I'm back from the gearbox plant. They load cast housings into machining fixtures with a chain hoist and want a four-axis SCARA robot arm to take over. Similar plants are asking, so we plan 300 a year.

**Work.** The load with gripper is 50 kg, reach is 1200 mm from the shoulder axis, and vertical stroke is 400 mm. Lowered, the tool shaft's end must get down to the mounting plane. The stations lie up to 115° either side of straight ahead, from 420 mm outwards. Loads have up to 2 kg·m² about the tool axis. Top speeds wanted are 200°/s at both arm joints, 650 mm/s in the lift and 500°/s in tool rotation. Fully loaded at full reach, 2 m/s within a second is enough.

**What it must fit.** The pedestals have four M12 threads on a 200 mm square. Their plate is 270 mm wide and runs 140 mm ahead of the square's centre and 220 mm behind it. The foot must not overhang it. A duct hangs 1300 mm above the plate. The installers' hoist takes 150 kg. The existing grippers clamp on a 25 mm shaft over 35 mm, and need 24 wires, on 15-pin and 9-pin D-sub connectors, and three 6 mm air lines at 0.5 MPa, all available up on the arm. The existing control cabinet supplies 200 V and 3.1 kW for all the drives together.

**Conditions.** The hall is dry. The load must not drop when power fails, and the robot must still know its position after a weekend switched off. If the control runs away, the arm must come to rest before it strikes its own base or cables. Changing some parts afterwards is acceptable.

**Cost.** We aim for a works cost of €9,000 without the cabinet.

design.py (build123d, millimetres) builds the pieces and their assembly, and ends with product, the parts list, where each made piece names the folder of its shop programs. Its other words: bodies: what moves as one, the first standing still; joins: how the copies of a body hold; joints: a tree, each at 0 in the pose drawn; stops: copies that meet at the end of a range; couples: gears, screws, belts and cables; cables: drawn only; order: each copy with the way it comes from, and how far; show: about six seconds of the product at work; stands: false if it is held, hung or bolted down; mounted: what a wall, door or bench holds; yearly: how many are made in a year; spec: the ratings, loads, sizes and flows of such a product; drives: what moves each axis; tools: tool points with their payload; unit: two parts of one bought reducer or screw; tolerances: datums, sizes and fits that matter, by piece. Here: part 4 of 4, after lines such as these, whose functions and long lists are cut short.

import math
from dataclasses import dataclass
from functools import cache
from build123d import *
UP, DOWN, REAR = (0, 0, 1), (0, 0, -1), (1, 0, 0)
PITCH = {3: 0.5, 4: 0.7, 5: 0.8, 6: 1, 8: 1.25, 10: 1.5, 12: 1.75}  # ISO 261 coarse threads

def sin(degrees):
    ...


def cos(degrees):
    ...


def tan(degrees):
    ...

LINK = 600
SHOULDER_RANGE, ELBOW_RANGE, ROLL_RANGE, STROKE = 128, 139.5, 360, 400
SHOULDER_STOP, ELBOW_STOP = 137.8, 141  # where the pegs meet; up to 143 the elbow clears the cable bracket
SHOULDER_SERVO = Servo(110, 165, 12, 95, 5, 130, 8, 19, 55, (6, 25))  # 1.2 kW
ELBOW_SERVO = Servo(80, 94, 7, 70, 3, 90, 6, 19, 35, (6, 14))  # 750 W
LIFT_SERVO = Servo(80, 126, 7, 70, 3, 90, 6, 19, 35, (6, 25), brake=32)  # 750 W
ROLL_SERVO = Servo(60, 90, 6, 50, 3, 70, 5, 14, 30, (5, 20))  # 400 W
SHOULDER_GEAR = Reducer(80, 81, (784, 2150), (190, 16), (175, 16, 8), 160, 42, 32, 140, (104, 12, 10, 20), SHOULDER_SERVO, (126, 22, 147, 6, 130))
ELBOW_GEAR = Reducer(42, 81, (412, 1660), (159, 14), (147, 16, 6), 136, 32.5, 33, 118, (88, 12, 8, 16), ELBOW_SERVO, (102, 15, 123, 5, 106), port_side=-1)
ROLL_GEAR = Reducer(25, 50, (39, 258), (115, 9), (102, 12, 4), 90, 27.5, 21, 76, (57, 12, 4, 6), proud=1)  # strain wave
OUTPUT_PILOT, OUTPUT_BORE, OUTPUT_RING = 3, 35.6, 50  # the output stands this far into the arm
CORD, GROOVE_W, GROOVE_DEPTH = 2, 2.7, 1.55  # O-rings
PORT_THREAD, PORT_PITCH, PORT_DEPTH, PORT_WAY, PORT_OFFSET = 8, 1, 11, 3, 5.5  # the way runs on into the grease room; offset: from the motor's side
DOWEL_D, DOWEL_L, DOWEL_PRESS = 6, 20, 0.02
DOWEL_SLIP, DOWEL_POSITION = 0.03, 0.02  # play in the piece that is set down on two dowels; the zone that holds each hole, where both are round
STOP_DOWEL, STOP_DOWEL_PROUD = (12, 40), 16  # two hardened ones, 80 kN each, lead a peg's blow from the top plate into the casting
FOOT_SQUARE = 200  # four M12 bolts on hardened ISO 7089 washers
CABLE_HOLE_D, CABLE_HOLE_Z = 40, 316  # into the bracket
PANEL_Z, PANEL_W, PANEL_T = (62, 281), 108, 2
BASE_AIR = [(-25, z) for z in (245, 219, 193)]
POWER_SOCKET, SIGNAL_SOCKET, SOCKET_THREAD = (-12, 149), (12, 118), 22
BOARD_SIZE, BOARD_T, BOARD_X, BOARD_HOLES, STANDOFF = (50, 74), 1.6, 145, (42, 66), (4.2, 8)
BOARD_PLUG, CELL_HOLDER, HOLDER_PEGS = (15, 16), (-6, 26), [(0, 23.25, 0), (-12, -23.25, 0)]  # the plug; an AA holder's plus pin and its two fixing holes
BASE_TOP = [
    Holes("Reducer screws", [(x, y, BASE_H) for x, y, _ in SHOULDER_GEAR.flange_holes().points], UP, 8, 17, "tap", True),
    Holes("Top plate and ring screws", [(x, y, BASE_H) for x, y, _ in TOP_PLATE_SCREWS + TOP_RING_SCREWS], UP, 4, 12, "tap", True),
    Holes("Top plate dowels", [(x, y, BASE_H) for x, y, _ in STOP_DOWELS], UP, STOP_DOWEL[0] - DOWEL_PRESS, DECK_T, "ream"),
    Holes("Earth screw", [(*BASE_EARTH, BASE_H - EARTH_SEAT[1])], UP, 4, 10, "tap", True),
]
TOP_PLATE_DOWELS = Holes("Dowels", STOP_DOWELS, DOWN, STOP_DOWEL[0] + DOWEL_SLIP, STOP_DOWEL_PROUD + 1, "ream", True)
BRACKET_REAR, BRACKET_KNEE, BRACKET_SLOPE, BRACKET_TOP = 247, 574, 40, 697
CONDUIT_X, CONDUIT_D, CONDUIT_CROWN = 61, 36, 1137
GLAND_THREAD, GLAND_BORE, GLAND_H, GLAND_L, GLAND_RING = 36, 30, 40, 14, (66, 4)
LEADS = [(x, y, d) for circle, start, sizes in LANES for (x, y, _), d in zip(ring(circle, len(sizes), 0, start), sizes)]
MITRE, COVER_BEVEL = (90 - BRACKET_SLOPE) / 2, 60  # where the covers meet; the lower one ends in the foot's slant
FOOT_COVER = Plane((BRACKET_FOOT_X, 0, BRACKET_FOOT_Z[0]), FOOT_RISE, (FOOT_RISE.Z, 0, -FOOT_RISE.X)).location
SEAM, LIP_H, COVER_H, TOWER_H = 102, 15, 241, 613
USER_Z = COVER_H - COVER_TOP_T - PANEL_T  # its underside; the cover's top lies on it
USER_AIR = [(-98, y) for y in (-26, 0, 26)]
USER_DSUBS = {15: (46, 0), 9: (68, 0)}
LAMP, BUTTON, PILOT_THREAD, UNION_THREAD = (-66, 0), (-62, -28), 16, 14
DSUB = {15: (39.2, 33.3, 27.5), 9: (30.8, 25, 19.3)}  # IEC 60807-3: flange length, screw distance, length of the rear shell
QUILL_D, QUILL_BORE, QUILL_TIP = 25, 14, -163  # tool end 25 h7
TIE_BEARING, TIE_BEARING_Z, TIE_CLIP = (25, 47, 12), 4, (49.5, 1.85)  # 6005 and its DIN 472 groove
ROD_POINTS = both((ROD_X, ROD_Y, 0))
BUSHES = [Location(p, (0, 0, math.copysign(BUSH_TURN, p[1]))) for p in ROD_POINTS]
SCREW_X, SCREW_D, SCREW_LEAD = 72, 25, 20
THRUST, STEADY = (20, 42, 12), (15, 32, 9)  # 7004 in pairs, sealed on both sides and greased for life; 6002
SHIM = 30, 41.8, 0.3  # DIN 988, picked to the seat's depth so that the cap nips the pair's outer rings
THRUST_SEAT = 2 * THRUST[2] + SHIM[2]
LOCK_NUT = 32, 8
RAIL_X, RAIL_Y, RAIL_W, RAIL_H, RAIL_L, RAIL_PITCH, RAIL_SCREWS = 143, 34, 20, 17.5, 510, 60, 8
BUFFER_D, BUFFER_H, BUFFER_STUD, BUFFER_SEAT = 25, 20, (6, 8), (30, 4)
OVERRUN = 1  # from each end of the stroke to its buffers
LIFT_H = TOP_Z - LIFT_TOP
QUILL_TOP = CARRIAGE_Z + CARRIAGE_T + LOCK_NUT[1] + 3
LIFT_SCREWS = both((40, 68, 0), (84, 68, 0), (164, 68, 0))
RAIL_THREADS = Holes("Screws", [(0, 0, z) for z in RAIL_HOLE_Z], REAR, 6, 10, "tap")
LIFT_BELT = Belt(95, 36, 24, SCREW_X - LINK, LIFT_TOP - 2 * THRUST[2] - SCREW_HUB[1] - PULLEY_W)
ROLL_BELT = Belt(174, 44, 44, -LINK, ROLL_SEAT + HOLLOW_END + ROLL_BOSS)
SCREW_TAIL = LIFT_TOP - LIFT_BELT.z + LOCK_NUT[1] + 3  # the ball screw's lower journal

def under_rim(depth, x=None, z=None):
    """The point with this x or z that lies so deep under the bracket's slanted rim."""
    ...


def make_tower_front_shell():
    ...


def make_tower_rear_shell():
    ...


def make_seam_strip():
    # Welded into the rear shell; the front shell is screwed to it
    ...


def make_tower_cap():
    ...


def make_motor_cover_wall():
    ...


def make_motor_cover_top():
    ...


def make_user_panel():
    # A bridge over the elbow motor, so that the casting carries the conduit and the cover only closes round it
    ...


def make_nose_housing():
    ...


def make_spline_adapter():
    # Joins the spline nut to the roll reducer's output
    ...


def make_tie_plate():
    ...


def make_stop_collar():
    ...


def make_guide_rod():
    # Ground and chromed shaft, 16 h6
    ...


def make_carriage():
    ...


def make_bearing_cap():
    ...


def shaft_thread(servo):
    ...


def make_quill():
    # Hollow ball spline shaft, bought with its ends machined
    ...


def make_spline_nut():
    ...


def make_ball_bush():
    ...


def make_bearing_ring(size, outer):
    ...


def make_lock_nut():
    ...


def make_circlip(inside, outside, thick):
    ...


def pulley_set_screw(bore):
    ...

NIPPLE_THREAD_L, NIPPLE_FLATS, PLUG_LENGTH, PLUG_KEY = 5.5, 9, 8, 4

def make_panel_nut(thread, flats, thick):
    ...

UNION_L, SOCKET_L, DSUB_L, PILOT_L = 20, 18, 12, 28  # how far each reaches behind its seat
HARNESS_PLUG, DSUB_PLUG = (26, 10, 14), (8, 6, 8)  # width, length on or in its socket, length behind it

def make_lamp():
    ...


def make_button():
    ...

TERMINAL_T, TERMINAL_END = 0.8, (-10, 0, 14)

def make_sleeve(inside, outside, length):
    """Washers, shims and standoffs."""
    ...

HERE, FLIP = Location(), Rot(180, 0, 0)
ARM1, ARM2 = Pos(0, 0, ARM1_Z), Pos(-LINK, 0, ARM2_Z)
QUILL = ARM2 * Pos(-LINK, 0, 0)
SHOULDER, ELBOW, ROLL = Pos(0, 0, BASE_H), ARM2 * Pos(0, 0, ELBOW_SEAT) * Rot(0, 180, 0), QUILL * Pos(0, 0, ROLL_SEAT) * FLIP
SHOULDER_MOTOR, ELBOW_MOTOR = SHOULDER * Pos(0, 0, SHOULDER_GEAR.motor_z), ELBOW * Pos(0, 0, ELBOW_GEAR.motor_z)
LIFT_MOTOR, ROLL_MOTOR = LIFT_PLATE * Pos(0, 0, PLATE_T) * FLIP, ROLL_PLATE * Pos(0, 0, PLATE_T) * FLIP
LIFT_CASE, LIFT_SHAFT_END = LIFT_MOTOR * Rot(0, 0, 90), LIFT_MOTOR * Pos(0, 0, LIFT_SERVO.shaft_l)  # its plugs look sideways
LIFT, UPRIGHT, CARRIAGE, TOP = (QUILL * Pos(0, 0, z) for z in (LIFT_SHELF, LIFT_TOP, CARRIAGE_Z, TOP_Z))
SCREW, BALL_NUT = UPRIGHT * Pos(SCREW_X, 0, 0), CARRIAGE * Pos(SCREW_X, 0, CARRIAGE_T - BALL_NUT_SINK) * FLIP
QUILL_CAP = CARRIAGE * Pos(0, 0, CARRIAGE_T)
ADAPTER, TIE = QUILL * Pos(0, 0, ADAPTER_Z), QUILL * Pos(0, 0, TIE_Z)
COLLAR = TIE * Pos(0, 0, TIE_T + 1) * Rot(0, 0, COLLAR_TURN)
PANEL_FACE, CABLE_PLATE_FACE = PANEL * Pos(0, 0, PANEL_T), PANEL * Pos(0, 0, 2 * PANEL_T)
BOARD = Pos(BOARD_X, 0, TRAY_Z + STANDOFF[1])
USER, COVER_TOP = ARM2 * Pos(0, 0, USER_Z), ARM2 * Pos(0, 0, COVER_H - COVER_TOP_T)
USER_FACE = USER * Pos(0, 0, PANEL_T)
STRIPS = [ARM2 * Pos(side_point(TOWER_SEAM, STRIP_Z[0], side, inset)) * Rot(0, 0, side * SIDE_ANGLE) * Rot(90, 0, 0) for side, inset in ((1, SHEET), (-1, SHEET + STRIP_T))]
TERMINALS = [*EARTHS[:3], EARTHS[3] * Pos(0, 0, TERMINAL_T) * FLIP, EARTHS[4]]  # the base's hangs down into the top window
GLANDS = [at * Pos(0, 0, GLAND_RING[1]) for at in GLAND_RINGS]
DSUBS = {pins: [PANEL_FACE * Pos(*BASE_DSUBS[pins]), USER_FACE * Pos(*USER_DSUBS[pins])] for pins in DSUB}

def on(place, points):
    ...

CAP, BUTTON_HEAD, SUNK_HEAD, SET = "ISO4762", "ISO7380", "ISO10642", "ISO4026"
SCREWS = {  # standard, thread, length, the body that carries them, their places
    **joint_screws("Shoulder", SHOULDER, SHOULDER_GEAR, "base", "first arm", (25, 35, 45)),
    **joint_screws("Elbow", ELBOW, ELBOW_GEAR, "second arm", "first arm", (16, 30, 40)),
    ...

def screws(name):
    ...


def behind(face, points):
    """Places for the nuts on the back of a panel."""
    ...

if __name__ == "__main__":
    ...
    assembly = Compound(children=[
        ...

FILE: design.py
        *[at * Pos(0, 0, -THRUST_SEAT) * make_sleeve(*SHIM) for at in (SCREW, QUILL_CAP)],  # Bearing shim
        *[at * make_bearing_cap() for at in (SCREW, QUILL_CAP)],  # Bearing cap
        *[at * make_lock_nut() for at in (ARM2 * Pos(LIFT_BELT.x, 0, LIFT_BELT.z) * FLIP, QUILL_CAP)],  # Lock nut
        TOP * Pos(SCREW_X, 0, 0) * make_bearing_ring(STEADY, True),  # Top bearing outer ring-1
        TOP * Pos(SCREW_X, 0, 0) * make_bearing_ring(STEADY, False),  # Top bearing inner ring-1
        TOP * Pos(SCREW_X, 0, STEADY[2]) * make_circlip(14.3, 18.7, 1),  # Top circlip-1
        CARRIAGE * make_carriage(),  # Carriage-1
        QUILL * make_quill(),  # Quill-1
        ADAPTER * make_spline_nut(),  # Spline nut-1
        ADAPTER * make_spline_adapter(),  # Spline adapter-1
        *[QUILL * at * make_ball_bush() for at in BUSHES],  # Ball bush
        *[at * make_guide_rod() for at in on(TIE, ROD_POINTS)],  # Guide rod
        QUILL * make_nose_housing(),  # Nose housing-1
        COLLAR * make_stop_collar(),  # Stop collar-1
        TIE * make_tie_plate(),  # Tie plate-1
        TIE * Pos(0, 0, TIE_BEARING_Z) * make_bearing_ring(TIE_BEARING, True),  # Tie bearing outer ring-1
        TIE * Pos(0, 0, TIE_BEARING_Z) * make_bearing_ring(TIE_BEARING, False),  # Tie bearing inner ring-1
        TIE * Pos(0, 0, TIE_BEARING_Z + TIE_BEARING[2]) * make_circlip(41, TIE_CLIP[0], 1.75),  # Tie circlip-1
        ARM2 * make_motor_cover_wall(),  # Motor cover wall-1
        COVER_TOP * make_motor_cover_top(),  # Motor cover top-1
        USER * make_user_panel(),  # User panel-1
        USER_FACE * Pos(*LAMP) * make_lamp(),  # Signal lamp-1
        USER_FACE * Pos(*BUTTON) * make_button(),  # Brake button-1
        *[at * make_panel_nut(PILOT_THREAD, 19, 3) for at in behind(USER_FACE, (LAMP, BUTTON))],  # Pilot nut
        ARM2 * make_tower_rear_shell(),  # Tower rear shell-1
        *[at * make_seam_strip() for at in STRIPS],  # Seam strip
        ARM2 * make_tower_front_shell(),  # Tower front shell-1
        ARM2 * Pos(0, 0, TOWER_H) * make_tower_cap(),  # Tower cap-1
        *screws("Shoulder motor screw"),  # Shoulder motor screw
        *screws("Shoulder flange screw"),  # Shoulder flange screw
        *screws("Shoulder centre screw"),  # Shoulder centre screw
        *screws("Shoulder reducer screw"),  # Shoulder reducer screw
        *screws("Shoulder output screw"),  # Shoulder output screw
        *screws("Elbow motor screw"),  # Elbow motor screw
        *screws("Elbow flange screw"),  # Elbow flange screw
        *screws("Elbow centre screw"),  # Elbow centre screw

        *screws("Elbow reducer screw"),  # Elbow reducer screw
        *screws("Elbow output screw"),  # Elbow output screw
        *screws("Top plate screw"),  # Top plate screw
        *screws("Panel screw"),  # Panel screw
        *screws("Cable plate screw"),  # Cable plate screw
        *screws("Board screw"),  # Board screw
        *screws("Panel earth screw"),  # Panel earth screw
        *screws("Base earth screw"),  # Base earth screw
        *screws("Bracket screw"),  # Bracket screw
        *screws("Bracket cover screw"),  # Bracket cover screw
        *screws("Foot cover screw"),  # Foot cover screw
        *screws("End cap screw"),  # End cap screw
        *screws("Shoulder lid screw"),  # Shoulder lid screw
        *screws("Elbow lid screw"),  # Elbow lid screw
        *screws("Roll reducer screw"),  # Roll reducer screw
        *screws("Adapter screw"),  # Adapter screw
        *screws("Spline nut screw"),  # Spline nut screw
        *screws("Roll pulley screw"),  # Roll pulley screw
        *screws("Roll motor screw"),  # Roll motor screw
        *screws("Roll plate screw"),  # Roll plate screw
        *screws("Roll set screw"),  # Roll set screw
        *screws("Lift motor screw"),  # Lift motor screw
        *screws("Lift plate screw"),  # Lift plate screw
        *screws("Lift set screw"),  # Lift set screw
        *screws("Lift centre screw"),  # Lift centre screw
        *screws("Bush screw"),  # Bush screw
        *screws("Nose housing screw"),  # Nose housing screw
        *screws("Lift base screw"),  # Lift base screw
        *screws("Upright foot screw"),  # Upright foot screw
        *screws("Upright head screw"),  # Upright head screw
        *screws("Rail screw"),  # Rail screw
        *screws("Thrust cap screw"),  # Thrust cap screw
        *screws("Quill cap screw"),  # Quill cap screw
        *screws("Block screw"),  # Block screw
        *screws("Ball nut screw"),  # Ball nut screw
        *screws("Rod screw"),  # Rod screw
        *screws("Tie plate screw"),  # Tie plate screw
        *screws("Collar screw"),  # Collar screw
        *screws("Arm earth screw"),  # Arm earth screw
        *screws("Panel foot screw"),  # Panel foot screw
        *screws("User panel screw"),  # User panel screw
        *screws("Motor cover screw"),  # Motor cover screw
        *screws("Tail plug screw"),  # Tail plug screw
        *screws("Rear shell screw"),  # Rear shell screw
        *screws("Front shell screw"),  # Front shell screw
        *screws("Tower cap screw"),  # Tower cap screw
    ])


# ================================================================ harness
HARNESS_BEND = 3.8  # bend radius in cable diameters


def spot(place, *point):
    return (place * Pos(*point)).position


def cable(d, finish, corners):
    """A cable along straight runs between corners (body, point), each corner rounded. A third entry is a direction that it passes that point in."""
    points = [Vector(corner[1]) for corner in corners]
    through = [(corners[0][0], points[0], points[1] - points[0])]
    for (body, _, *way), before, here, after in zip(corners[1:], points, points[1:], points[2:]):
        if way:
            through.append((body, here, Vector(way[0])))
            continue
        come, go = (here - before).normalized(), (after - here).normalized()
        back = HARNESS_BEND * d * tan(come.get_angle(go) / 2)
        through += [(body, here - come * back, come), (body, here + go * back, go)]
    through.append((corners[-1][0], points[-1], points[-1] - points[-2]))
    return {"d": d, "finish": finish, "through": [[body, [round(v, 2) for v in p], [round(v, 4) for v in way.normalized()]] for body, p, way in through]}


def arch(u=0, v=0):
    """Through the conduit from the bracket's gland to the second arm's, u inside its middle line and v beside it."""
    middle, radius = (CONDUIT_X - LINK) / 2, (CONDUIT_X + LINK) / 2
    bow = [("first arm", (middle + (radius - u) * cos(a), v, CONDUIT_CROWN - radius + (radius - u) * sin(a)), (-sin(a), 0, cos(a))) for a in (20, 55, 90, 125, 155)]
    return [("base", (CONDUIT_X - u, v, BRACKET_TOP + GLAND_RING[1] + GLAND_H), UP), *bow, ("second arm", spot(GLANDS[1], u, v, GLAND_H), DOWN)]


def trunk(finish, lead, start, level, *onward):
    """From a plug behind the base's panel in a loop to the bracket, up it and over the arch; under the user panel it levels out and runs on to its end."""
    u, v, d = LEADS[lead]
    rise, channel, head = 118 - u, 225 - u, 652 - u
    through = CABLE_HOLE_Z + 2 + u
    *first, start = start if isinstance(start, list) else [start]
    low = [*first, start, (rise, start.Y, start.Z), (rise, v, through), (213 - 0.6 * u, v, through), (channel, v, 340 + u / 4)]
    bracket = [(x, v, z) for x, z in (under_rim(30 + u, x=channel), under_rim(30 + u, z=head), (CONDUIT_X - u, head))]
    inside = [spot(ARM2, u, v, level), *(spot(ARM2, *p) for p in onward)]
    return cable(d, finish, [("base", p) for p in low + bracket] + arch(u, v) + [("second arm", p) for p in inside])


def socket_pin(socket, turn):
    return spot(CABLE_PLATE_FACE, socket[0] + 6 * cos(turn), socket[1] + 6 * sin(turn), -SOCKET_L - HARNESS_PLUG[2])


def outlet(motor, servo, k):
    """A plug's outlet, counted from the elbow axis."""
    return spot(ARM2.inverse() * motor, *servo.outlets[k])


def harness():
    power, signal, earth, back, dsub = "orange rubber", "black rubber", "green rubber", USER_Z + PANEL_T, DSUB_L + DSUB_PLUG[2]
    j1 = [spot(SHOULDER_MOTOR, *p) for p in SHOULDER_SERVO.outlets]
    j2, j3, j4 = ([outlet(motor, servo, k) for k in (0, 1)] for motor, servo in ((ELBOW_MOTOR, ELBOW_SERVO), (LIFT_CASE, LIFT_SERVO), (ROLL_MOTOR, ROLL_SERVO)))
    *bar, casting = (spot(at, *TERMINAL_END) for at in TERMINALS[:4])
    arm = spot(ARM2.inverse() * TERMINALS[4], *TERMINAL_END)
    battery = spot(BOARD, *BOARD_PLUG, BOARD_T + 7)

    def direct(d, finish, *points):
        return cable(d, finish, [("base", p) for p in points])

    def pin(socket, turn, x):
        p = socket_pin(socket, turn)
        return p, (x, p.Y, p.Z)

    def loop(y, end):
        return (141, y, 270), (94.5, y, 270), (94.5, 0, end.Z), end

    return [
        {"d": CONDUIT_D, "finish": "black rubber", "through": [[body, list(p), list(way)] for body, p, way in arch()]},
        direct(6, power, *pin(POWER_SOCKET, 90, 141), *loop(-36, j1[0])),
        direct(5, signal, *pin(SIGNAL_SOCKET, 90, 141), *loop(36, j1[1])),
        direct(3, "red rubber", *pin(SIGNAL_SOCKET, 270, 136), (136, battery.Y, 138), (battery.X, battery.Y, 138), battery),
        direct(3, earth, *pin(POWER_SOCKET, 270, 150), (150, bar[1].Y, 112), (bar[1].X, bar[1].Y, 112), bar[1]),
        direct(3, earth, bar[0], (bar[0].X, bar[0].Y, 112), (casting.X, -44, 112), (casting.X, -44, 280), (casting.X, casting.Y, 310), casting),
        trunk(power, 5, socket_pin(POWER_SOCKET, 150), 186, (-100, 0, 186), (-100, 0, j2[0].Z), j2[0]),
        trunk(power, 4, socket_pin(POWER_SOCKET, 30), 180, (-130, -40, 180), (-240, -84, j3[0].Z), (j3[0].X, -84, j3[0].Z), j3[0]),
        trunk(power, 6, socket_pin(POWER_SOCKET, 210), 180, (-140, -12, 180), (-185, 0, j4[0].Z), j4[0]),
        trunk(earth, 10, [bar[2], Vector(bar[2].X, bar[2].Y, 112)], 180, (-120, arm.Y, 180), (arm.X, arm.Y, 180), arm),
        trunk(signal, 11, socket_pin(SIGNAL_SOCKET, 38), 192, (-84, 0, 192), (-84, 0, j2[1].Z), j2[1]),
        trunk(signal, 9, socket_pin(SIGNAL_SOCKET, 142), 186, (-130, -48, 186), (-240, -84, j3[1].Z), (j3[1].X, -84, j3[1].Z), j3[1]),
        trunk(signal, 1, socket_pin(SIGNAL_SOCKET, 345), 186, (-140, 14, 186), (-190, 0, j4[1].Z), j4[1]),
        trunk(signal, 12, socket_pin(SIGNAL_SOCKET, 195), 190, (*LAMP, 190), (*LAMP, back - PILOT_L)),
        trunk(signal, 13, socket_pin(SIGNAL_SOCKET, 232), 190, (*BUTTON, 190), (*BUTTON, back - PILOT_L)),
        *[trunk("grey rubber", k, spot(DSUBS[pins][0], 0, 0, -dsub), 194, (*USER_DSUBS[pins], 194), (*USER_DSUBS[pins], back - dsub)) for pins, k in ((15, 3), (9, 0))],
        *[trunk("blue plastic", k, spot(PANEL_FACE, *low, -UNION_L), 190, (*high, 190), (*high, back - UNION_L)) for low, high, k in zip(BASE_AIR, USER_AIR, (7, 8, 2))],
    ]


# ================================================================ the product
WHITE, SILVER, GREY = "#dfdfe6 paint", "#b3b5b6 paint", "#8b8a88 paint"
PLATE, CASTING, BENDING, PROFILE = "aluminium 6061-T6", "aluminium A356", "aluminium 5052-H32", "aluminium 6063-T6"


def made(material, finish, *names):
    return {name: {"folder": name.lower().replace(" ", "_"), "material": material, "finish": finish} for name in names}


def bought(what, material, finish, grams, threads=None, **more):
    return {"bought": what, "material": material, "finish": finish, "grams": grams, **({"threads": threads} if threads else {}), **more}


def thread(male, d, pitch, z0, z1):
    return [{"male": male, "d": d, "pitch": pitch, "from": [0, 0, z0], "to": [0, 0, z1]}]


def servo_pieces(name, servo, rating, grams):
    what = f"AC servo motor {servo.frame} frame, 200 V {rating}, with multi-turn absolute encoder and plugs" + (", spring-applied brake 24 V 3.2 N m" if servo.brake else "")
    return {
        f"{name} stator": bought(what, "aluminium", "dark grey paint", grams[0]),
        f"{name} rotor": bought(what, "steel", "bright steel", grams[1], shaft_thread(servo).threads()),
        f"{name} encoder": bought(what, "pa6", "black plastic", grams[2]),
        f"{name} plugs": bought(what, "pa6", "black plastic", 30),
        **({f"{name} brake": bought(what, "steel", "blackened steel", 600)} if servo.brake else {}),
    }


def cycloidal_pieces(name, gear, grams):
    what = f"cycloidal reducer, two-stage unit size {gear.size} with main bearings and input gear, {gear.ratio} to 1, {gear.rating[0]} N m, tilting moment {gear.rating[1]} N m"
    return {
        f"{name} reducer case": bought(what, "alloy steel", "grey steel", grams[0], gear.input_holes().threads()),
        f"{name} reducer carrier": bought(what, "alloy steel", "bright steel", grams[1], gear.output_holes().threads()),
        f"{name} input gear": bought(what, "alloy steel", "bright steel", grams[2]),
    }


def strain_wave_pieces(name, gear, grams):
    what = f"strain wave reducer, sealed hollow shaft unit size {gear.size} with crossed roller bearing, {gear.ratio} to 1, {gear.rating[0]} N m, tilting moment {gear.rating[1]} N m"
    return {
        f"{name} circular spline": bought(what, "alloy steel", "grey steel", grams[0]),
        f"{name} flexspline": bought(what, "alloy steel", "bright steel", grams[1], gear.output_holes().threads()),
        f"{name} wave generator": bought(what, "alloy steel", "bright steel", grams[2], gear.input_holes().threads()),
    }


def copies(name, count, first=1):
    return [f"{name}-{k}" for k in range(first, first + count)]


def motor(name):
    return [f"{name} {part}-1" for part in ("stator", "rotor", "encoder", "plugs")] + ["Lift brake-1"] * (name == "Lift")


def reducer(name):
    parts = ("circular spline", "flexspline", "wave generator") if name == "Roll" else ("reducer case", "reducer carrier", "input gear")
    return [f"{name} {part}-1" for part in parts]


def standing(name):
    return [copy for copy in motor(name) if "rotor" not in copy]


def bearing(name, k=1):
    return [f"{name} bearing outer ring-{k}", f"{name} bearing inner ring-{k}", *copies("Thrust bearing seal", 2 * (name == "Thrust"), 2 * k - 1)]


def put(what, way, travel):
    return {"put": [what] if isinstance(what, str) else what, "from": [round(v, 4) for v in way], "travel": travel}


def screw_in(*names):
    """One step for each set of screws that go in the same way."""
    steps = []
    for name in names:
        ways = {}
        for k, at in enumerate(SCREWS[name][4], 1):
            ways.setdefault(tuple(round(v, 4) + 0 for v in Plane(at).z_dir), []).append(f"{name}-{k}")
        steps += [put(group, way, SCREWS[name][2] + 8) for way, group in ways.items()]
    return steps


def group(name, *steps):
    return {"group": name, "steps": list(steps)}


def drive_group(name, k, key, port, way):
    """A shoulder or elbow drive on the bench; its output looks along way."""
    back, side = -Vector(way), (way[2], 0, 0)
    return group(
        f"{name.lower()} drive",
        {"put": [f"{name} motor flange-1"]}, put(f"Shaft seal-{k}", way, 15), put(port, back, 15), put(motor(name), back, 70), *screw_in(f"{name} motor screw"), put(key, side, 20),
        group(f"{name.lower()} reducer", {"put": reducer(name)}, put(f"Dowel-{k}", way, 20)),  # pressed in while the carrier's back still lies on the anvil
        put(f"{name} flange O-ring-1", way, 50), put(f"@{name.lower()} reducer", way, 60), *screw_in(f"{name} flange screw"),
        put(f"Retaining washer-{k}", way, 70), *screw_in(f"{name} centre screw"), put(f"Output O-ring-{k}", way, 20),
    )


def belt_motor_group(name, key, *more):
    return group(
        f"{name.lower()} motor",
        {"put": [f"{name} motor plate-1"]}, put(motor(name), UP, 45), *screw_in(f"{name} motor screw"), put(key, REAR, 12),
        put(f"{name} motor pulley-1", DOWN, 40), *screw_in(f"{name} set screw"), *more,
    )


def earth(name, first, count=1):
    return put(copies("Earth terminal", count, first), UP, 25), put(copies("Toothed washer", count, first), UP, 25), *screw_in(f"{name} earth screw")


FRONT = (-1, 0, 0)
ORDER = [
    {"put": ["Base-1"]}, *earth("Base", 4), put(copies("Stop dowel", 2), UP, 35),
    drive_group("Shoulder", 1, "Long key-1", "Shoulder grease nipple-1", UP),
    put("@shoulder drive", UP, 250), *screw_in("Shoulder reducer screw"), put("Base top ring-1", UP, 50), put("Base top plate-1", UP, 50), *screw_in("Top plate screw"),
    group(
        "first arm",
        {"put": ["First arm-1"]}, put(copies("Stop peg", 2), DOWN, 65), put("Lifting eye-1", UP, 30), put("Elbow grease nipple-1", DOWN, 120),
        put("End cap-1", REAR, 10), put("End cap-2", FRONT, 10), *screw_in("End cap screw"),
    ),
    put("@first arm", UP, 50), put("Shoulder pressure ring-1", UP, 120), *screw_in("Shoulder output screw"),
    put("Grease plug-1", UP, 120), put("Lid-1", UP, 10), *screw_in("Shoulder lid screw"),  # the shoulder's reducer is filled before its plug goes in
    group(
        "second arm",
        {"put": ["Second arm-1"]}, put("Stop peg-3", DOWN, 65), *screw_in("Tail plug screw"),
        drive_group("Elbow", 2, "Key-1", "Grease plug-2", DOWN),
        put("@elbow drive", DOWN, 200), *screw_in("Elbow reducer screw"),
        put(reducer("Roll"), DOWN, 80), *screw_in("Roll reducer screw"), put("Spline adapter-1", DOWN, 30), *screw_in("Adapter screw"),
        put(copies("Ball bush", 2), DOWN, 80), *screw_in("Bush screw"), put("Roll pulley-1", UP, 80), *screw_in("Roll pulley screw"),
        belt_motor_group("Roll", "Roll key-1"),
        # The belts are endless. The roll belt is looped slack over its flanges in the open arm, the lift belt over the ball screw's pulley on the bench
        put("@roll motor", UP, 80), {"put": ["Roll belt-1"], "in_place": "wound"}, put(copies("Plate washer", 4), UP, 30), *screw_in("Roll plate screw"),
        group(
            "lift",
            {"put": ["Lift base-1"]}, put("Bearing shim-1", UP, 30), put(bearing("Thrust", 1), UP, 30), put(bearing("Thrust", 2), UP, 20), put("Bearing cap-1", UP, 10), *screw_in("Thrust cap screw"),
            put(copies("Buffer", 2), UP, 20), put(copies("Dowel", 2, 3), UP, 20),
            group(
                "guide",
                {"put": ["Carriage-1"]}, put("Bearing shim-2", UP, 30), put(bearing("Thrust", 3), UP, 30), put(bearing("Thrust", 4), UP, 20), put("Bearing cap-2", UP, 10), *screw_in("Quill cap screw"),
                put(["Rail-1", "Rail block-1"], REAR, 20), put(["Rail-2", "Rail block-2"], REAR, 20), *screw_in("Block screw"), put("Upright-1", REAR, 60), *screw_in("Rail screw"),
            ),
            put("@guide", UP, 30), *screw_in("Upright foot screw"),
            put(["Ball screw-1", "Ball nut-1"], UP, 550), put("Key-2", REAR, 12), put("Lift pulley-1", DOWN, 45), put("Lock nut-1", DOWN, 20), *screw_in("Ball nut screw"),
            group("top plate", {"put": ["Lift top plate-1"]}, put(copies("Buffer", 2, 3), DOWN, 20)),
            put("@top plate", UP, 40), put(bearing("Top"), UP, 20), put("Top circlip-1", UP, 10), *screw_in("Upright head screw"),
            {"put": ["Lift belt-1"], "in_place": "wound"},
        ),
        put("@lift", UP, 180),
        belt_motor_group("Lift", "Long key-2", put("Retaining washer-3", DOWN, 10), *screw_in("Lift centre screw")),
        {"put": ["@lift motor"], "path": [[-15, 0, 0], [0, 0, 80]]},  # down into the slack belt, then back
        put(["Quill-1", "Spline nut-1"], DOWN, 620), *screw_in("Spline nut screw"), put("Lock nut-2", UP, 40), put(copies("Guide rod", 2), DOWN, 580),
        *[{"put": copies("Lift base screw", len(LIFT_SCREWS))[k::2], "path": [[0, 0, 50], [0, side * 50, 0]]} for k, side in enumerate((1, -1))],
        *screw_in("Rod screw"), put(copies("Plate washer", 4, 5), UP, 20), *screw_in("Lift plate screw"),
        put("Nose housing-1", DOWN, 170), *screw_in("Nose housing screw"),
        put("Stop collar-1", DOWN, 90), *screw_in("Collar screw"),
        group("tie plate", {"put": ["Tie plate-1"]}, put(bearing("Tie"), UP, 25), put("Tie circlip-1", UP, 10)),
        put("@tie plate", DOWN, 70), *screw_in("Tie plate screw"), *earth("Arm", 5),
    ),
    put("@second arm", UP, 50), put("Elbow pressure ring-1", DOWN, 120), *screw_in("Elbow output screw"),
    put("Lid-2", DOWN, 10), *screw_in("Elbow lid screw"),  # the elbow's reducer is filled before this lid goes on, with its plug out
    put("Bracket-1", REAR, 40), *screw_in("Bracket screw"), put("Cable bushing-1", REAR, 45), put("Gland ring-1", UP, 10), put("Conduit gland-1", UP, 20), put("Cable star-1", UP, 45),
    group(
        "connector panel",
        {"put": ["Connector panel-1"]}, put("Battery tray-1", FRONT, 10), put(copies("Clinch nut", 4), FRONT, 8), put([*copies("Clinch nut", 3, 5), *copies("Standoff", 4)], DOWN, 12),
        put("Battery board-1", UP, 10), *screw_in("Board screw"), *earth("Panel", 1, 3),
        put(copies("Air union", 3), REAR, 25), put(copies("Union nut", 3), FRONT, 25), put(["D-sub 15-1", "D-sub 9-1"], REAR, 20),
        put(copies("Jack post", 4), REAR, 15), put(copies("Jack post nut", 4), FRONT, 15),
        group("cable plate", {"put": ["Cable plate-1"]}, put(["Power socket-1", "Signal socket-1"], REAR, 25), put(copies("Socket nut", 2), FRONT, 25)),
        put("@cable plate", REAR, 25), *screw_in("Cable plate screw"), put(["Power plug-1", "Signal plug-1", "D-sub plug 15-1", "D-sub plug 9-1"], FRONT, 15),
    ),
    put("@connector panel", REAR, 90), *screw_in("Panel screw"),
    group("bracket cover", {"put": ["Bracket lower cover-1"]}, put("Bracket upper cover-1", UP, 10)),
    put("@bracket cover", (cos(MITRE), 0, sin(MITRE)), 20), *screw_in("Bracket cover screw"),
    put("Bracket foot cover-1", Plane(FOOT_COVER).z_dir, 10), *screw_in("Foot cover screw"),
    group(
        "user panel",
        {"put": ["User panel-1"]}, put(copies("Clinch nut", 6, 8), DOWN, 8), put("Clinch nut-14", FRONT, 8),
        put("Gland ring-2", UP, 10), put("Conduit gland-2", UP, 20), put("Gland nut-1", DOWN, 20), put("Cable star-2", UP, 45),
        put(["Signal lamp-1", "Brake button-1"], UP, 35), put(copies("Pilot nut", 2), DOWN, 35),
        put(copies("Air union", 3, 4), UP, 25), put(copies("Union nut", 3, 4), DOWN, 25), put(["D-sub 15-2", "D-sub 9-2"], UP, 20),
        put(copies("Jack post", 4, 5), UP, 15), put(copies("Jack post nut", 4, 5), DOWN, 15), put(["D-sub plug 15-2", "D-sub plug 9-2"], DOWN, 15),
    ),
    put("@user panel", UP, 90), *screw_in("Panel foot screw"),  # the motors are plugged in while the arm is still open
    group("rear shell", {"put": ["Tower rear shell-1"]}, put("Seam strip-1", (0, -1, 0), 10), put("Seam strip-2", (0, 1, 0), 10)),
    put("@rear shell", UP, 520), *screw_in("Rear shell screw"), put("Tower front shell-1", FRONT, 160), *screw_in("Front shell screw"),
    put("Tower cap-1", UP, 10), *screw_in("Tower cap screw"),
    group("motor cover", {"put": ["Motor cover wall-1"]}, put("Motor cover top-1", UP, 10)),
    put("@motor cover", UP, 520), *screw_in("Motor cover screw", "User panel screw"),  # its window is slipped over the conduit before that is fixed to the bracket
]

BODIES = {
    "base": ["Base-1"],
    "first arm": [
        "First arm-1", *copies("End cap", 2), *copies("Lid", 2), *copies("Stop peg", 2), "Lifting eye-1", "Shoulder reducer carrier-1", "Elbow reducer carrier-1", *copies("Output O-ring", 2), *copies("Dowel", 2),
        "Shoulder pressure ring-1", "Elbow pressure ring-1", "Grease plug-1", "Elbow grease nipple-1",
    ],
    "second arm": [
        "Second arm-1", "Stop peg-3", "Elbow reducer case-1", "Elbow motor flange-1", "Elbow flange O-ring-1", "Shaft seal-2", "Grease plug-2", *standing("Elbow"),
        "Roll circular spline-1", "Roll belt-1", "Roll motor plate-1", *standing("Roll"), "Lift belt-1", "Lift motor plate-1", *standing("Lift"), *copies("Plate washer", 8),
        "Lift base-1", *copies("Dowel", 2, 3), "Upright-1", "Lift top plate-1", *copies("Rail", 2), *copies("Buffer", 4), *copies("Thrust bearing outer ring", 2), *copies("Thrust bearing seal", 4), "Bearing shim-1", "Bearing cap-1",
        "Top bearing outer ring-1", *copies("Ball bush", 2), "Nose housing-1", "Earth terminal-5", "Toothed washer-5", "Motor cover wall-1", "Motor cover top-1", "User panel-1", "Conduit gland-2",
        "Gland nut-1", "Signal lamp-1", "Brake button-1", *copies("Pilot nut", 2), *copies("Air union", 3, 4), *copies("Union nut", 3, 4), "D-sub 15-2", "D-sub 9-2",
        "D-sub plug 15-2", "D-sub plug 9-2", "Gland ring-2", *copies("Clinch nut", 7, 8),
        *copies("Jack post", 4, 5), *copies("Jack post nut", 4, 5), "Cable star-2", "Tower rear shell-1", *copies("Seam strip", 2), "Tower front shell-1", "Tower cap-1",
    ],
    "carriage": ["Carriage-1", "Ball nut-1", *copies("Rail block", 2), *copies("Thrust bearing outer ring", 2, 3), *copies("Thrust bearing seal", 4, 5), "Bearing shim-2", "Bearing cap-2", *copies("Guide rod", 2), "Tie plate-1", "Tie bearing outer ring-1", "Tie circlip-1"],
    "quill": ["Quill-1", *copies("Thrust bearing inner ring", 2, 3), "Lock nut-2", "Stop collar-1", "Tie bearing inner ring-1"],
    "spline nut": ["Spline nut-1", "Spline adapter-1", "Roll flexspline-1"],
    "shoulder rotor": ["Shoulder rotor-1", "Long key-1", "Shoulder input gear-1", "Retaining washer-1"],
    "elbow rotor": ["Elbow rotor-1", "Key-1", "Elbow input gear-1", "Retaining washer-2"],
    "ball screw": ["Ball screw-1", *copies("Thrust bearing inner ring", 2), "Lift pulley-1", "Key-2", "Lock nut-1", "Top bearing inner ring-1", "Top circlip-1"],
    "lift rotor": ["Lift rotor-1", "Long key-2", "Lift motor pulley-1", "Retaining washer-3"],
    "roll input": ["Roll wave generator-1", "Roll pulley-1"],
    "roll rotor": ["Roll rotor-1", "Roll key-1", "Roll motor pulley-1"],
}
for screw_name, (*_, screw_body, screw_places) in SCREWS.items():
    BODIES[screw_body] += copies(screw_name, len(screw_places))


def hinge(name, parent, body, place, reach=None):
    return {"name": name, "type": "hinge", "on": parent, "moves": body, "at": list(place.position), "axis": UP, **({"range": [-reach, reach]} if reach else {})}


def close_dowels(holes):
    """Holds these dowel holes to each other; the face round them is datum A, and they are B and C."""
    middles = [list(Vector(p) - Vector(holes.out) * holes.depth / 2) for p in holes.points]
    face = list(Vector(holes.points[0]) + Vector(REAR) * holes.d)
    return {"general": "ISO 2768-mK", "datums": [face, *middles], "features": [{"at": p, "size": "H7", "position": DOWEL_POSITION} for p in middles]}


SPLINE = "ball spline 25, hollow shaft with flanged nut, ends machined"
BALL_SCREW = f"ball screw and nut {SCREW_D} x {SCREW_LEAD}, thread {LIFT_H} long, ends machined"
GUIDE = f"profile rail and carriage 20, long flanged, {RAIL_L} long, 21.2 kN, rail tapped from below"
PAIRED = "sealed angular contact ball bearing 7004 2RS, 20 x 42 x 12, greased for life"
BRIGHT = "End cap screw", "Top plate screw", "Tie plate screw"  # plated, like all button heads
PULLEY = "timing pulley HTD 5M, {} teeth, 15 mm belt, two flanges, finish bored {}"

product = {
    "name": "Four-axis SCARA robot, 50 kg, 1200 mm",
    "yearly": 300,
    "pieces": {
        **made("cast iron", WHITE, "Base"),
        **made(CASTING, WHITE, "Bracket", "First arm"),
        **made(CASTING, SILVER, "Second arm"),
        **made(PLATE, WHITE, "Base top plate", "Base top ring", "End cap", "Lid"),
        **made(PLATE, SILVER, "Nose housing"),
        **made(PLATE, "aluminium", "Shoulder motor flange", "Elbow motor flange", "Lift base", "Upright", "Lift top plate", "Carriage", "Tie plate"),
        **made(PROFILE, WHITE, "Bracket lower cover", "Bracket upper cover"),
        **made(BENDING, WHITE, "Bracket foot cover", "Gland ring", "Motor cover wall", "Motor cover top", "Tower front shell", "Tower rear shell", "Seam strip", "Tower cap"),
        **made("steel DC01", GREY, "Connector panel", "Cable plate", "Battery tray", "User panel"),
        **made("mild steel S235", "zinc steel", "Lift motor plate", "Roll motor plate", "Bearing cap"),
        **made("free-cutting steel 11SMnPb30", "blackened steel", "Retaining washer"),
        **made("steel C45", "nickel", "Stop peg", "Stop collar", "Spline adapter"),
        **made("steel C45", "blackened steel", "Shoulder pressure ring", "Elbow pressure ring"),
        **made("hardened shaft steel", "chrome", "Guide rod"),
        **made("FR4", "green plastic", "Battery board"),
        **servo_pieces("Shoulder", SHOULDER_SERVO, "1.2 kW 4 N m", (3800, 1300, 300)),
        **servo_pieces("Elbow", ELBOW_SERVO, "750 W 2.39 N m", (1500, 600, 150)),
        **servo_pieces("Lift", LIFT_SERVO, "750 W 2.39 N m", (1500, 670, 150)),
        **servo_pieces("Roll", ROLL_SERVO, "400 W 1.27 N m", (800, 320, 100)),
        **cycloidal_pieces("Shoulder", SHOULDER_GEAR, (3900, 5400, 150)),
        **cycloidal_pieces("Elbow", ELBOW_GEAR, (2500, 3700, 90)),
        **strain_wave_pieces("Roll", ROLL_GEAR, (1428, 420, 200)),
        "Shoulder flange O-ring": {"bought": f"ORING {SHOULDER_GEAR.motor_flange[4]}x{CORD}"},
        "Elbow flange O-ring": {"bought": f"ORING {ELBOW_GEAR.motor_flange[4]}x{CORD}"},
        "Output O-ring": {"bought": f"ORING {OUTPUT_RING}x{CORD}"},
        "Shaft seal": bought("radial shaft seal 19 x 35 x 7, NBR", "rubber NBR", "black rubber", 8),
        "Shoulder grease nipple": bought("grease nipple M8x1, DIN 71412 B, 45 degrees", "zinc steel", "zinc steel", 7, thread(True, PORT_THREAD, PORT_PITCH, -NIPPLE_THREAD_L, 0)),
        "Elbow grease nipple": bought("grease nipple M8x1, DIN 71412 A, straight", "zinc steel", "zinc steel", 5, thread(True, PORT_THREAD, PORT_PITCH, -NIPPLE_THREAD_L, 0)),
        "Grease plug": bought("taper screw plug DIN906 M8x1, steel, hexagon socket 4", "mild steel S235", "blackened steel", 2.5, thread(True, PORT_THREAD, PORT_PITCH, -PLUG_LENGTH, 0)),
        "Long key": bought("parallel key DIN 6885 A 6 x 6 x 25", "steel C45", "bright steel", 7),
        "Key": bought("parallel key DIN 6885 A 6 x 6 x 14", "steel C45", "bright steel", 4),
        "Roll key": bought("parallel key DIN 6885 A 5 x 5 x 20", "steel C45", "bright steel", 4),
        "Quill": bought(SPLINE, "bearing steel", "bright steel", 1900, thread(True, THRUST[0], 1, QUILL_TOP - 13, QUILL_TOP)),
        "Spline nut": bought(SPLINE, "bearing steel", "bright steel", 580),
        "Ball screw": bought(BALL_SCREW, "bearing steel", "bright steel", 1850, thread(True, THRUST[0], 1, -SCREW_TAIL, 13 - SCREW_TAIL)),
        "Ball nut": bought(BALL_SCREW, "bearing steel", "grey steel", 660),
        "Rail": bought(GUIDE, "bearing steel", "bright steel", 1130, RAIL_THREADS.threads()),
        "Rail block": bought(GUIDE, "bearing steel", "grey steel", 520),
        "Ball bush": bought("linear ball bush 16 x 28 x 70, long, flanged, 1230 N", "bearing steel", "ground steel", 190),
        "Thrust bearing outer ring": bought(PAIRED, "bearing steel", "bright steel", 45),
        "Thrust bearing inner ring": bought(PAIRED, "bearing steel", "bright steel", 22),
        "Thrust bearing seal": bought(PAIRED, "rubber NBR", "black rubber", 1),
        "Bearing shim": bought("shim ring 30 x 42 x 0.3, steel, DIN 988", "steel", "bright steel", 1.6),
        "Top bearing outer ring": {"bought": "BEARING 6002"},
        "Top bearing inner ring": {"bought": "BEARING 6002"},
        "Tie bearing outer ring": {"bought": "BEARING 6005"},
        "Tie bearing inner ring": {"bought": "BEARING 6005"},
        "Top circlip": bought("external circlip DIN 471 15 x 1", "spring steel", "blackened steel", 1, flexible=True),
        "Tie circlip": bought("internal circlip DIN 472 47 x 1.75", "spring steel", "blackened steel", 7, flexible=True),
        "Lock nut": bought("slotted bearing lock nut M20 x 1, self-locking", "steel C45", "blackened steel", 28, thread(False, THRUST[0], 1, 0, LOCK_NUT[1])),
        "Buffer": bought("polyurethane buffer 25 x 20 with M6 stud, 90 Shore A", "TPU", "yellow rubber", 16, thread(True, BUFFER_STUD[0], PITCH[BUFFER_STUD[0]], -BUFFER_STUD[1], 0)),
        "Lift pulley": bought(PULLEY.format(LIFT_BELT.driven, "20 with keyway"), "aluminium 6061", "aluminium", 115),
        "Lift motor pulley": bought(PULLEY.format(LIFT_BELT.driver, "19 with keyway"), "aluminium 6061", "aluminium", 50, pulley_set_screw(LIFT_SERVO.shaft).threads()),
        "Roll pulley": bought(PULLEY.format(ROLL_BELT.driven, "29, recessed on both sides, with six holes"), "aluminium 6061", "aluminium", 165),
        "Roll motor pulley": bought(PULLEY.format(ROLL_BELT.driver, "14 with keyway"), "aluminium 6061", "aluminium", 200, pulley_set_screw(ROLL_SERVO.shaft).threads()),
        "Lift belt": bought("timing belt round-tooth 5 mm, 15 wide, endless, 475 long, 95 teeth", "rubber", "black rubber", 24, flexible=True),
        "Roll belt": bought("timing belt round-tooth 5 mm, 15 wide, endless, 870 long, 174 teeth", "rubber", "black rubber", 44, flexible=True),
        "Lifting eye": bought("eye bolt DIN580 M12, 340 kg, steel C15E, zinc-plated", "forged steel C15E", "zinc steel", 163, thread(True, 12, PITCH[12], -20.5, 0)),
        "Conduit gland": bought("swivel conduit gland M36 x 1.5 for 36 mm conduit", "pa6", "black plastic", 85, thread(True, GLAND_THREAD, 1.5, -GLAND_L, 0)),
        "Cable star": bought("cable star, slit strain relief insert 30 x 14, pierced for 14 leads of 3 to 6 mm", "rubber NBR", "black rubber", 6),
        "Cable bushing": bought("split cable bushing for a 40 mm hole, 36 bore, 11 long", "rubber EPDM", "black rubber", 4),
        "Gland nut": bought("gland lock nut M36 x 1.5", "brass", "nickel", 40, thread(False, GLAND_THREAD, 1.5, 0, 6)),
        "Power socket": bought("circular feed-through socket M22, keyed, 18 contacts for motor phases, motor earths and brake and a leading earth contact, 250 V 10 A, 30 A for 3 s", "brass", "nickel", 90, thread(True, SOCKET_THREAD, 1, -SOCKET_L, 0)),
        "Signal socket": bought("circular feed-through socket M22, keyed, 24 contacts for encoders, lamp and button, 30 V 2 A", "brass", "nickel", 90, thread(True, SOCKET_THREAD, 1, -SOCKET_L, 0)),
        "Power plug": bought("circular cable plug M22, keyed, touch-proof, 19 crimp contacts, 250 V 10 A, 30 A for 3 s", "pa6", "black plastic", 25, thread(False, SOCKET_THREAD, 1, 0, HARNESS_PLUG[1])),
        "Signal plug": bought("circular cable plug M22, keyed, 24 crimp contacts, 30 V 2 A", "pa6", "black plastic", 20, thread(False, SOCKET_THREAD, 1, 0, HARNESS_PLUG[1])),
        "Socket nut": bought("panel nut M22 x 1", "brass", "nickel", 7, thread(False, SOCKET_THREAD, 1, 0, 4)),
        "Air union": bought("push-in bulkhead union M14 x 1, 6 mm tube, 10 bar", "brass", "nickel", 26, thread(True, UNION_THREAD, 1, -UNION_L, 0)),
        "Union nut": bought("panel nut M14 x 1", "brass", "nickel", 3, thread(False, UNION_THREAD, 1, 0, 4)),
        "D-sub 15": bought("D-sub feed-through socket, 15 contacts, 1 A", "steel", "black plastic", 10),
        "D-sub 9": bought("D-sub feed-through socket, 9 contacts, 1 A", "steel", "black plastic", 7),
        "D-sub plug 15": bought("D-sub cable plug, 15 crimp contacts, 1 A", "pa6", "black plastic", 6),
        "D-sub plug 9": bought("D-sub cable plug, 9 crimp contacts, 1 A", "pa6", "black plastic", 4),
        "Jack post": bought("D-sub jack post M3, 5 high, stud 6 long", "brass", "nickel", 1.2, thread(True, 3, PITCH[3], -0.75, -6) + thread(False, 3, PITCH[3], 5, 1.5)),
        "Jack post nut": {"bought": "ISO4032 M3"},
        "Clinch nut": {"bought": "CLINCH M4"},
        "Signal lamp": bought("signal lamp 16 mm with dome lens, LED, 24 V, red", "pc", "red plastic", 12, thread(True, PILOT_THREAD, 1, -PILOT_L, 0)),
        "Brake button": bought("brake release push button 16 mm, momentary, 24 V 3 A", "pa6", "black plastic", 12, thread(True, PILOT_THREAD, 1, -PILOT_L, 0)),
        "Pilot nut": bought("panel nut M16 x 1", "brass", "nickel", 3, thread(False, PILOT_THREAD, 1, 0, 3)),
        "Earth terminal": bought("ring terminal M4, right-angled, for 2.5 mm2", "copper", "tin", 1),
        "Toothed washer": bought("serrated lock washer DIN 6798 A 4.3, zinc-plated", "spring steel", "zinc steel", 0.15),
        "Standoff": {"bought": "STANDOFF M3x8"},
        "Plate washer": {"bought": "ISO7089 M6"},
        "Dowel": {"bought": f"ISO2338 {DOWEL_D}x{DOWEL_L}"},
        "Stop dowel": bought("hardened dowel pin {} m6 x {}, steel, ISO 8734".format(*STOP_DOWEL), "bearing steel", "ground steel", 35),
        # Cap screws are of class 12.9; the pegs and all screws but those of covers and earths go in with threadlocker, which isn't listed
        **{name: {"bought": f"{standard} M{d}x{length}", **({"finish": "zinc steel"} if standard == BUTTON_HEAD or name in BRIGHT else {})} for name, (standard, d, length, *_) in SCREWS.items()},
    },
    # Both stop dowels share a peg's blow, which runs along the line between them, so neither may stand in a slot
    "tolerances": {"Base": close_dowels(BASE_TOP[2]), "Base top plate": close_dowels(TOP_PLATE_DOWELS)},
    "bodies": BODIES,
    "joins": [
        ["Battery tray-1", "Connector panel-1", "weld"],
        ["Bracket upper cover-1", "Bracket lower cover-1", "weld"],
        ["Motor cover top-1", "Motor cover wall-1", "weld"],
        *[[strip, "Tower rear shell-1", "weld"] for strip in copies("Seam strip", 2)],
        # Standoffs and clinch nuts hold by the sheet that flows into their groove as they are pressed in
        *[[insert, "Battery tray-1", "press"] for insert in [*copies("Standoff", 4), *copies("Clinch nut", 3, 5)]],
        *[[nut, "User panel-1", "press"] for nut in copies("Clinch nut", 7, 8)],
        *[[nut, "Connector panel-1", "press"] for nut in copies("Clinch nut", 4)],
        *[[f"Cable star-{k}", f"Conduit gland-{k}", "press"] for k in (1, 2)],
        ["Cable bushing-1", "Bracket-1", "press"],
        *[[f"D-sub plug {pins}-{k}", f"D-sub {pins}-{k}", "press"] for pins in DSUB for k in (1, 2)],
        *[[f"Shaft seal-{k}", f"{name} motor flange-1", "press"] for k, name in enumerate(("Shoulder", "Elbow"), 1)],
        *[[dowel, "Base-1", "press"] for dowel in copies("Stop dowel", 2)],
        *[[dowel, seat, "press"] for dowel, seat in zip(copies("Dowel", 4), ("Shoulder reducer carrier-1", "Elbow reducer carrier-1", "Lift base-1", "Lift base-1"))],
        ["Tie bearing inner ring-1", "Quill-1", "press"],
        ["Top circlip-1", "Ball screw-1", "snap"],
        ["Tie circlip-1", "Tie plate-1", "snap"],
        ["Stop collar-1", "Quill-1", "clamp"],
        *[["Tie plate-1", rod, "clamp"] for rod in copies("Guide rod", 2)],
    ],
    "joints": [
        hinge("shoulder", "base", "first arm", ARM1, SHOULDER_RANGE),
        hinge("elbow", "first arm", "second arm", ARM2, ELBOW_RANGE),
        {"name": "lift", "type": "slide", "on": "second arm", "moves": "carriage", "at": list(CARRIAGE.position), "axis": UP, "range": [-STROKE - OVERRUN, OVERRUN]},  # the controller uses -400 to 0
        hinge("roll", "carriage", "quill", QUILL_CAP, ROLL_RANGE),
        hinge("shoulder rotor", "base", "shoulder rotor", SHOULDER_MOTOR),
        hinge("elbow rotor", "second arm", "elbow rotor", ELBOW_MOTOR),
        hinge("ball screw", "second arm", "ball screw", SCREW),
        hinge("lift rotor", "second arm", "lift rotor", LIFT_MOTOR),
        hinge("spline nut", "second arm", "spline nut", ADAPTER),
        hinge("roll input", "second arm", "roll input", ROLL),
        hinge("roll rotor", "second arm", "roll rotor", ROLL_MOTOR),
    ],

    # The pegs of shoulder and elbow stand beyond the controller's ranges. They hold the drives' peak torque and a run at teaching speed unharmed.
    # In a crash at full speed with 50 kg a peg bends in its boss and dents what it meets. The elbow's 230 J take 3 mm, or 1.2 degrees; the shoulder's blow is 130 to 400 J,
    # since the unbraked elbow swings on, and takes 4 of the 12 mm that are left before the arm meets the bracket. Peg, top plate and reducer are then changed.
    # Still open: swinging on like that, the elbow can bring 2200 J to its own peg, which takes only 400 to 600 J before the second arm can meet the bracket
    "stops": [
        *[{"joint": "shoulder", "at": side * SHOULDER_STOP, "between": [peg, "Base top plate-1"]} for side, peg in ((-1, "Stop peg-1"), (1, "Stop peg-2"))],
        *[{"joint": "elbow", "at": side * ELBOW_STOP, "between": ["Stop peg-3", "First arm-1"]} for side in (1, -1)],
        {"joint": "lift", "at": -STROKE - OVERRUN, "between": ["Carriage-1", "Buffer-1"]},
        {"joint": "lift", "at": OVERRUN, "between": ["Carriage-1", "Buffer-3"]},
    ],
    "couples": [
        {"follows": "shoulder rotor", "drive": "shoulder", "ratio": SHOULDER_GEAR.ratio, "between": ["Shoulder input gear-1", "Shoulder reducer carrier-1"], "unit": True},
        {"follows": "elbow rotor", "drive": "elbow", "ratio": -ELBOW_GEAR.ratio, "between": ["Elbow input gear-1", "Elbow reducer carrier-1"], "unit": True},
        {"follows": "ball screw", "drive": "lift", "ratio": -360 / SCREW_LEAD, "between": ["Ball screw-1", "Ball nut-1"], "unit": True},
        {"follows": "lift rotor", "drive": "ball screw", "between": ["Lift motor pulley-1", "Lift pulley-1"], "belt": "Lift belt-1"},
        {"follows": "spline nut", "drive": "roll", "ratio": 1, "between": ["Spline nut-1", "Quill-1"], "unit": True},
        {"follows": "roll input", "drive": "spline nut", "ratio": -ROLL_GEAR.ratio, "between": ["Roll wave generator-1", "Roll flexspline-1"], "unit": True},
        {"follows": "roll rotor", "drive": "roll input", "between": ["Roll motor pulley-1", "Roll pulley-1"], "belt": "Roll belt-1"},
    ],
    "drives": [  # motor torque x ratio x efficiency (0.8 in a cycloidal unit, 0.9 in the screw); the roll reducer's own ratings are lower and hold
        {"joint": "shoulder", "by": ["Shoulder stator-1", "Shoulder rotor-1"], "rated": 259, "peak": 778, "speed": 235, "brake": False},
        {"joint": "elbow", "by": ["Elbow stator-1", "Elbow rotor-1"], "rated": 155, "peak": 464, "speed": 235, "brake": False},
        {"joint": "lift", "by": ["Lift stator-1", "Lift rotor-1"], "rated": 1010, "peak": 3040, "speed": 750, "brake": True},
        {"joint": "roll", "by": ["Roll stator-1", "Roll rotor-1"], "rated": 39, "peak": 98, "speed": 600, "brake": False},
    ],
    "tools": [{"on": "Quill-1", "at": list(spot(QUILL, 0, 0, QUILL_TIP)), "payload_kg": 50}],
    # Supply, all from the controller's cabinet, whose stop button brakes all axes by their drives, then cuts them and drops the brake:
    #   motor phases, 200 V, one servo drive each, through the power socket: shoulder 7.6 A (23 A peak) on 4 x 1.5 mm2, elbow and lift 4.8 A (15 A) on 4 x 1 mm2,
    #     roll 2.8 A (9 A) on 4 x 0.75 mm2
    #   24 V 0.5 A from the lift drive's brake output: two more cores in the lift motor's cable
    #   5 V 0.8 A from the drives' encoder ports, through the signal socket: one cable to each of the four encoders
    #   3.6 V 0.4 mA from the battery board to the signal socket, and on in the encoder cables
    #   24 V 0.1 A through the signal socket: the lamp on a controller output, the brake release button on an input;
    #     while that is held, the lift's drive shorts its motor, so that the quill sinks slowly
    #   earth, 2.5 mm2, from the power socket's leading contact to the battery tray, and from there to the base casting and the second arm, each lead on a locked screw of its own;
    #     each motor's earth core has its own contact
    #   for the user: 15 and 9 wires of 1 A between the D-subs, and three air tubes for 0.59 MPa
    # The drives guard their motors against overload. The leads are thin-walled cores in braid, made for 360 degrees of twist a metre; the arch asks 190.
    # The loom is made up on the bench with conduit, glands and stars, and ends in plugs. Its loops in the base let the panel be drawn out 100 mm.
    "cables": harness(),
    "order": ORDER,
    "show": [
        {"move": {"shoulder": -25, "elbow": 90, "roll": -155}, "seconds": 1.2},
        {"move": {"lift": -300}, "seconds": 0.6},
        {"move": {"lift": 0}, "seconds": 0.6},
        {"move": {"shoulder": 55, "elbow": -70, "roll": 195}, "seconds": 1.8},
        {"move": {"lift": -300}, "seconds": 0.6},
        {"move": {"lift": 0}, "seconds": 0.6},
        {"move": {"shoulder": 0, "elbow": 0, "roll": 0}, "seconds": 1.1},
    ],
    "stands": False,
    "mounted": ["Base-1"],
    "spec": {"grams": 124000, "volts": 200, "watts": 3100, "mates": [["Base-1", f"holes {FOOT_SQUARE}"]], "loads": [{"on": "Quill-1", "newtons": 490, "way": DOWN, "at": list(spot(QUILL, 0, 0, QUILL_TIP))}]},
}
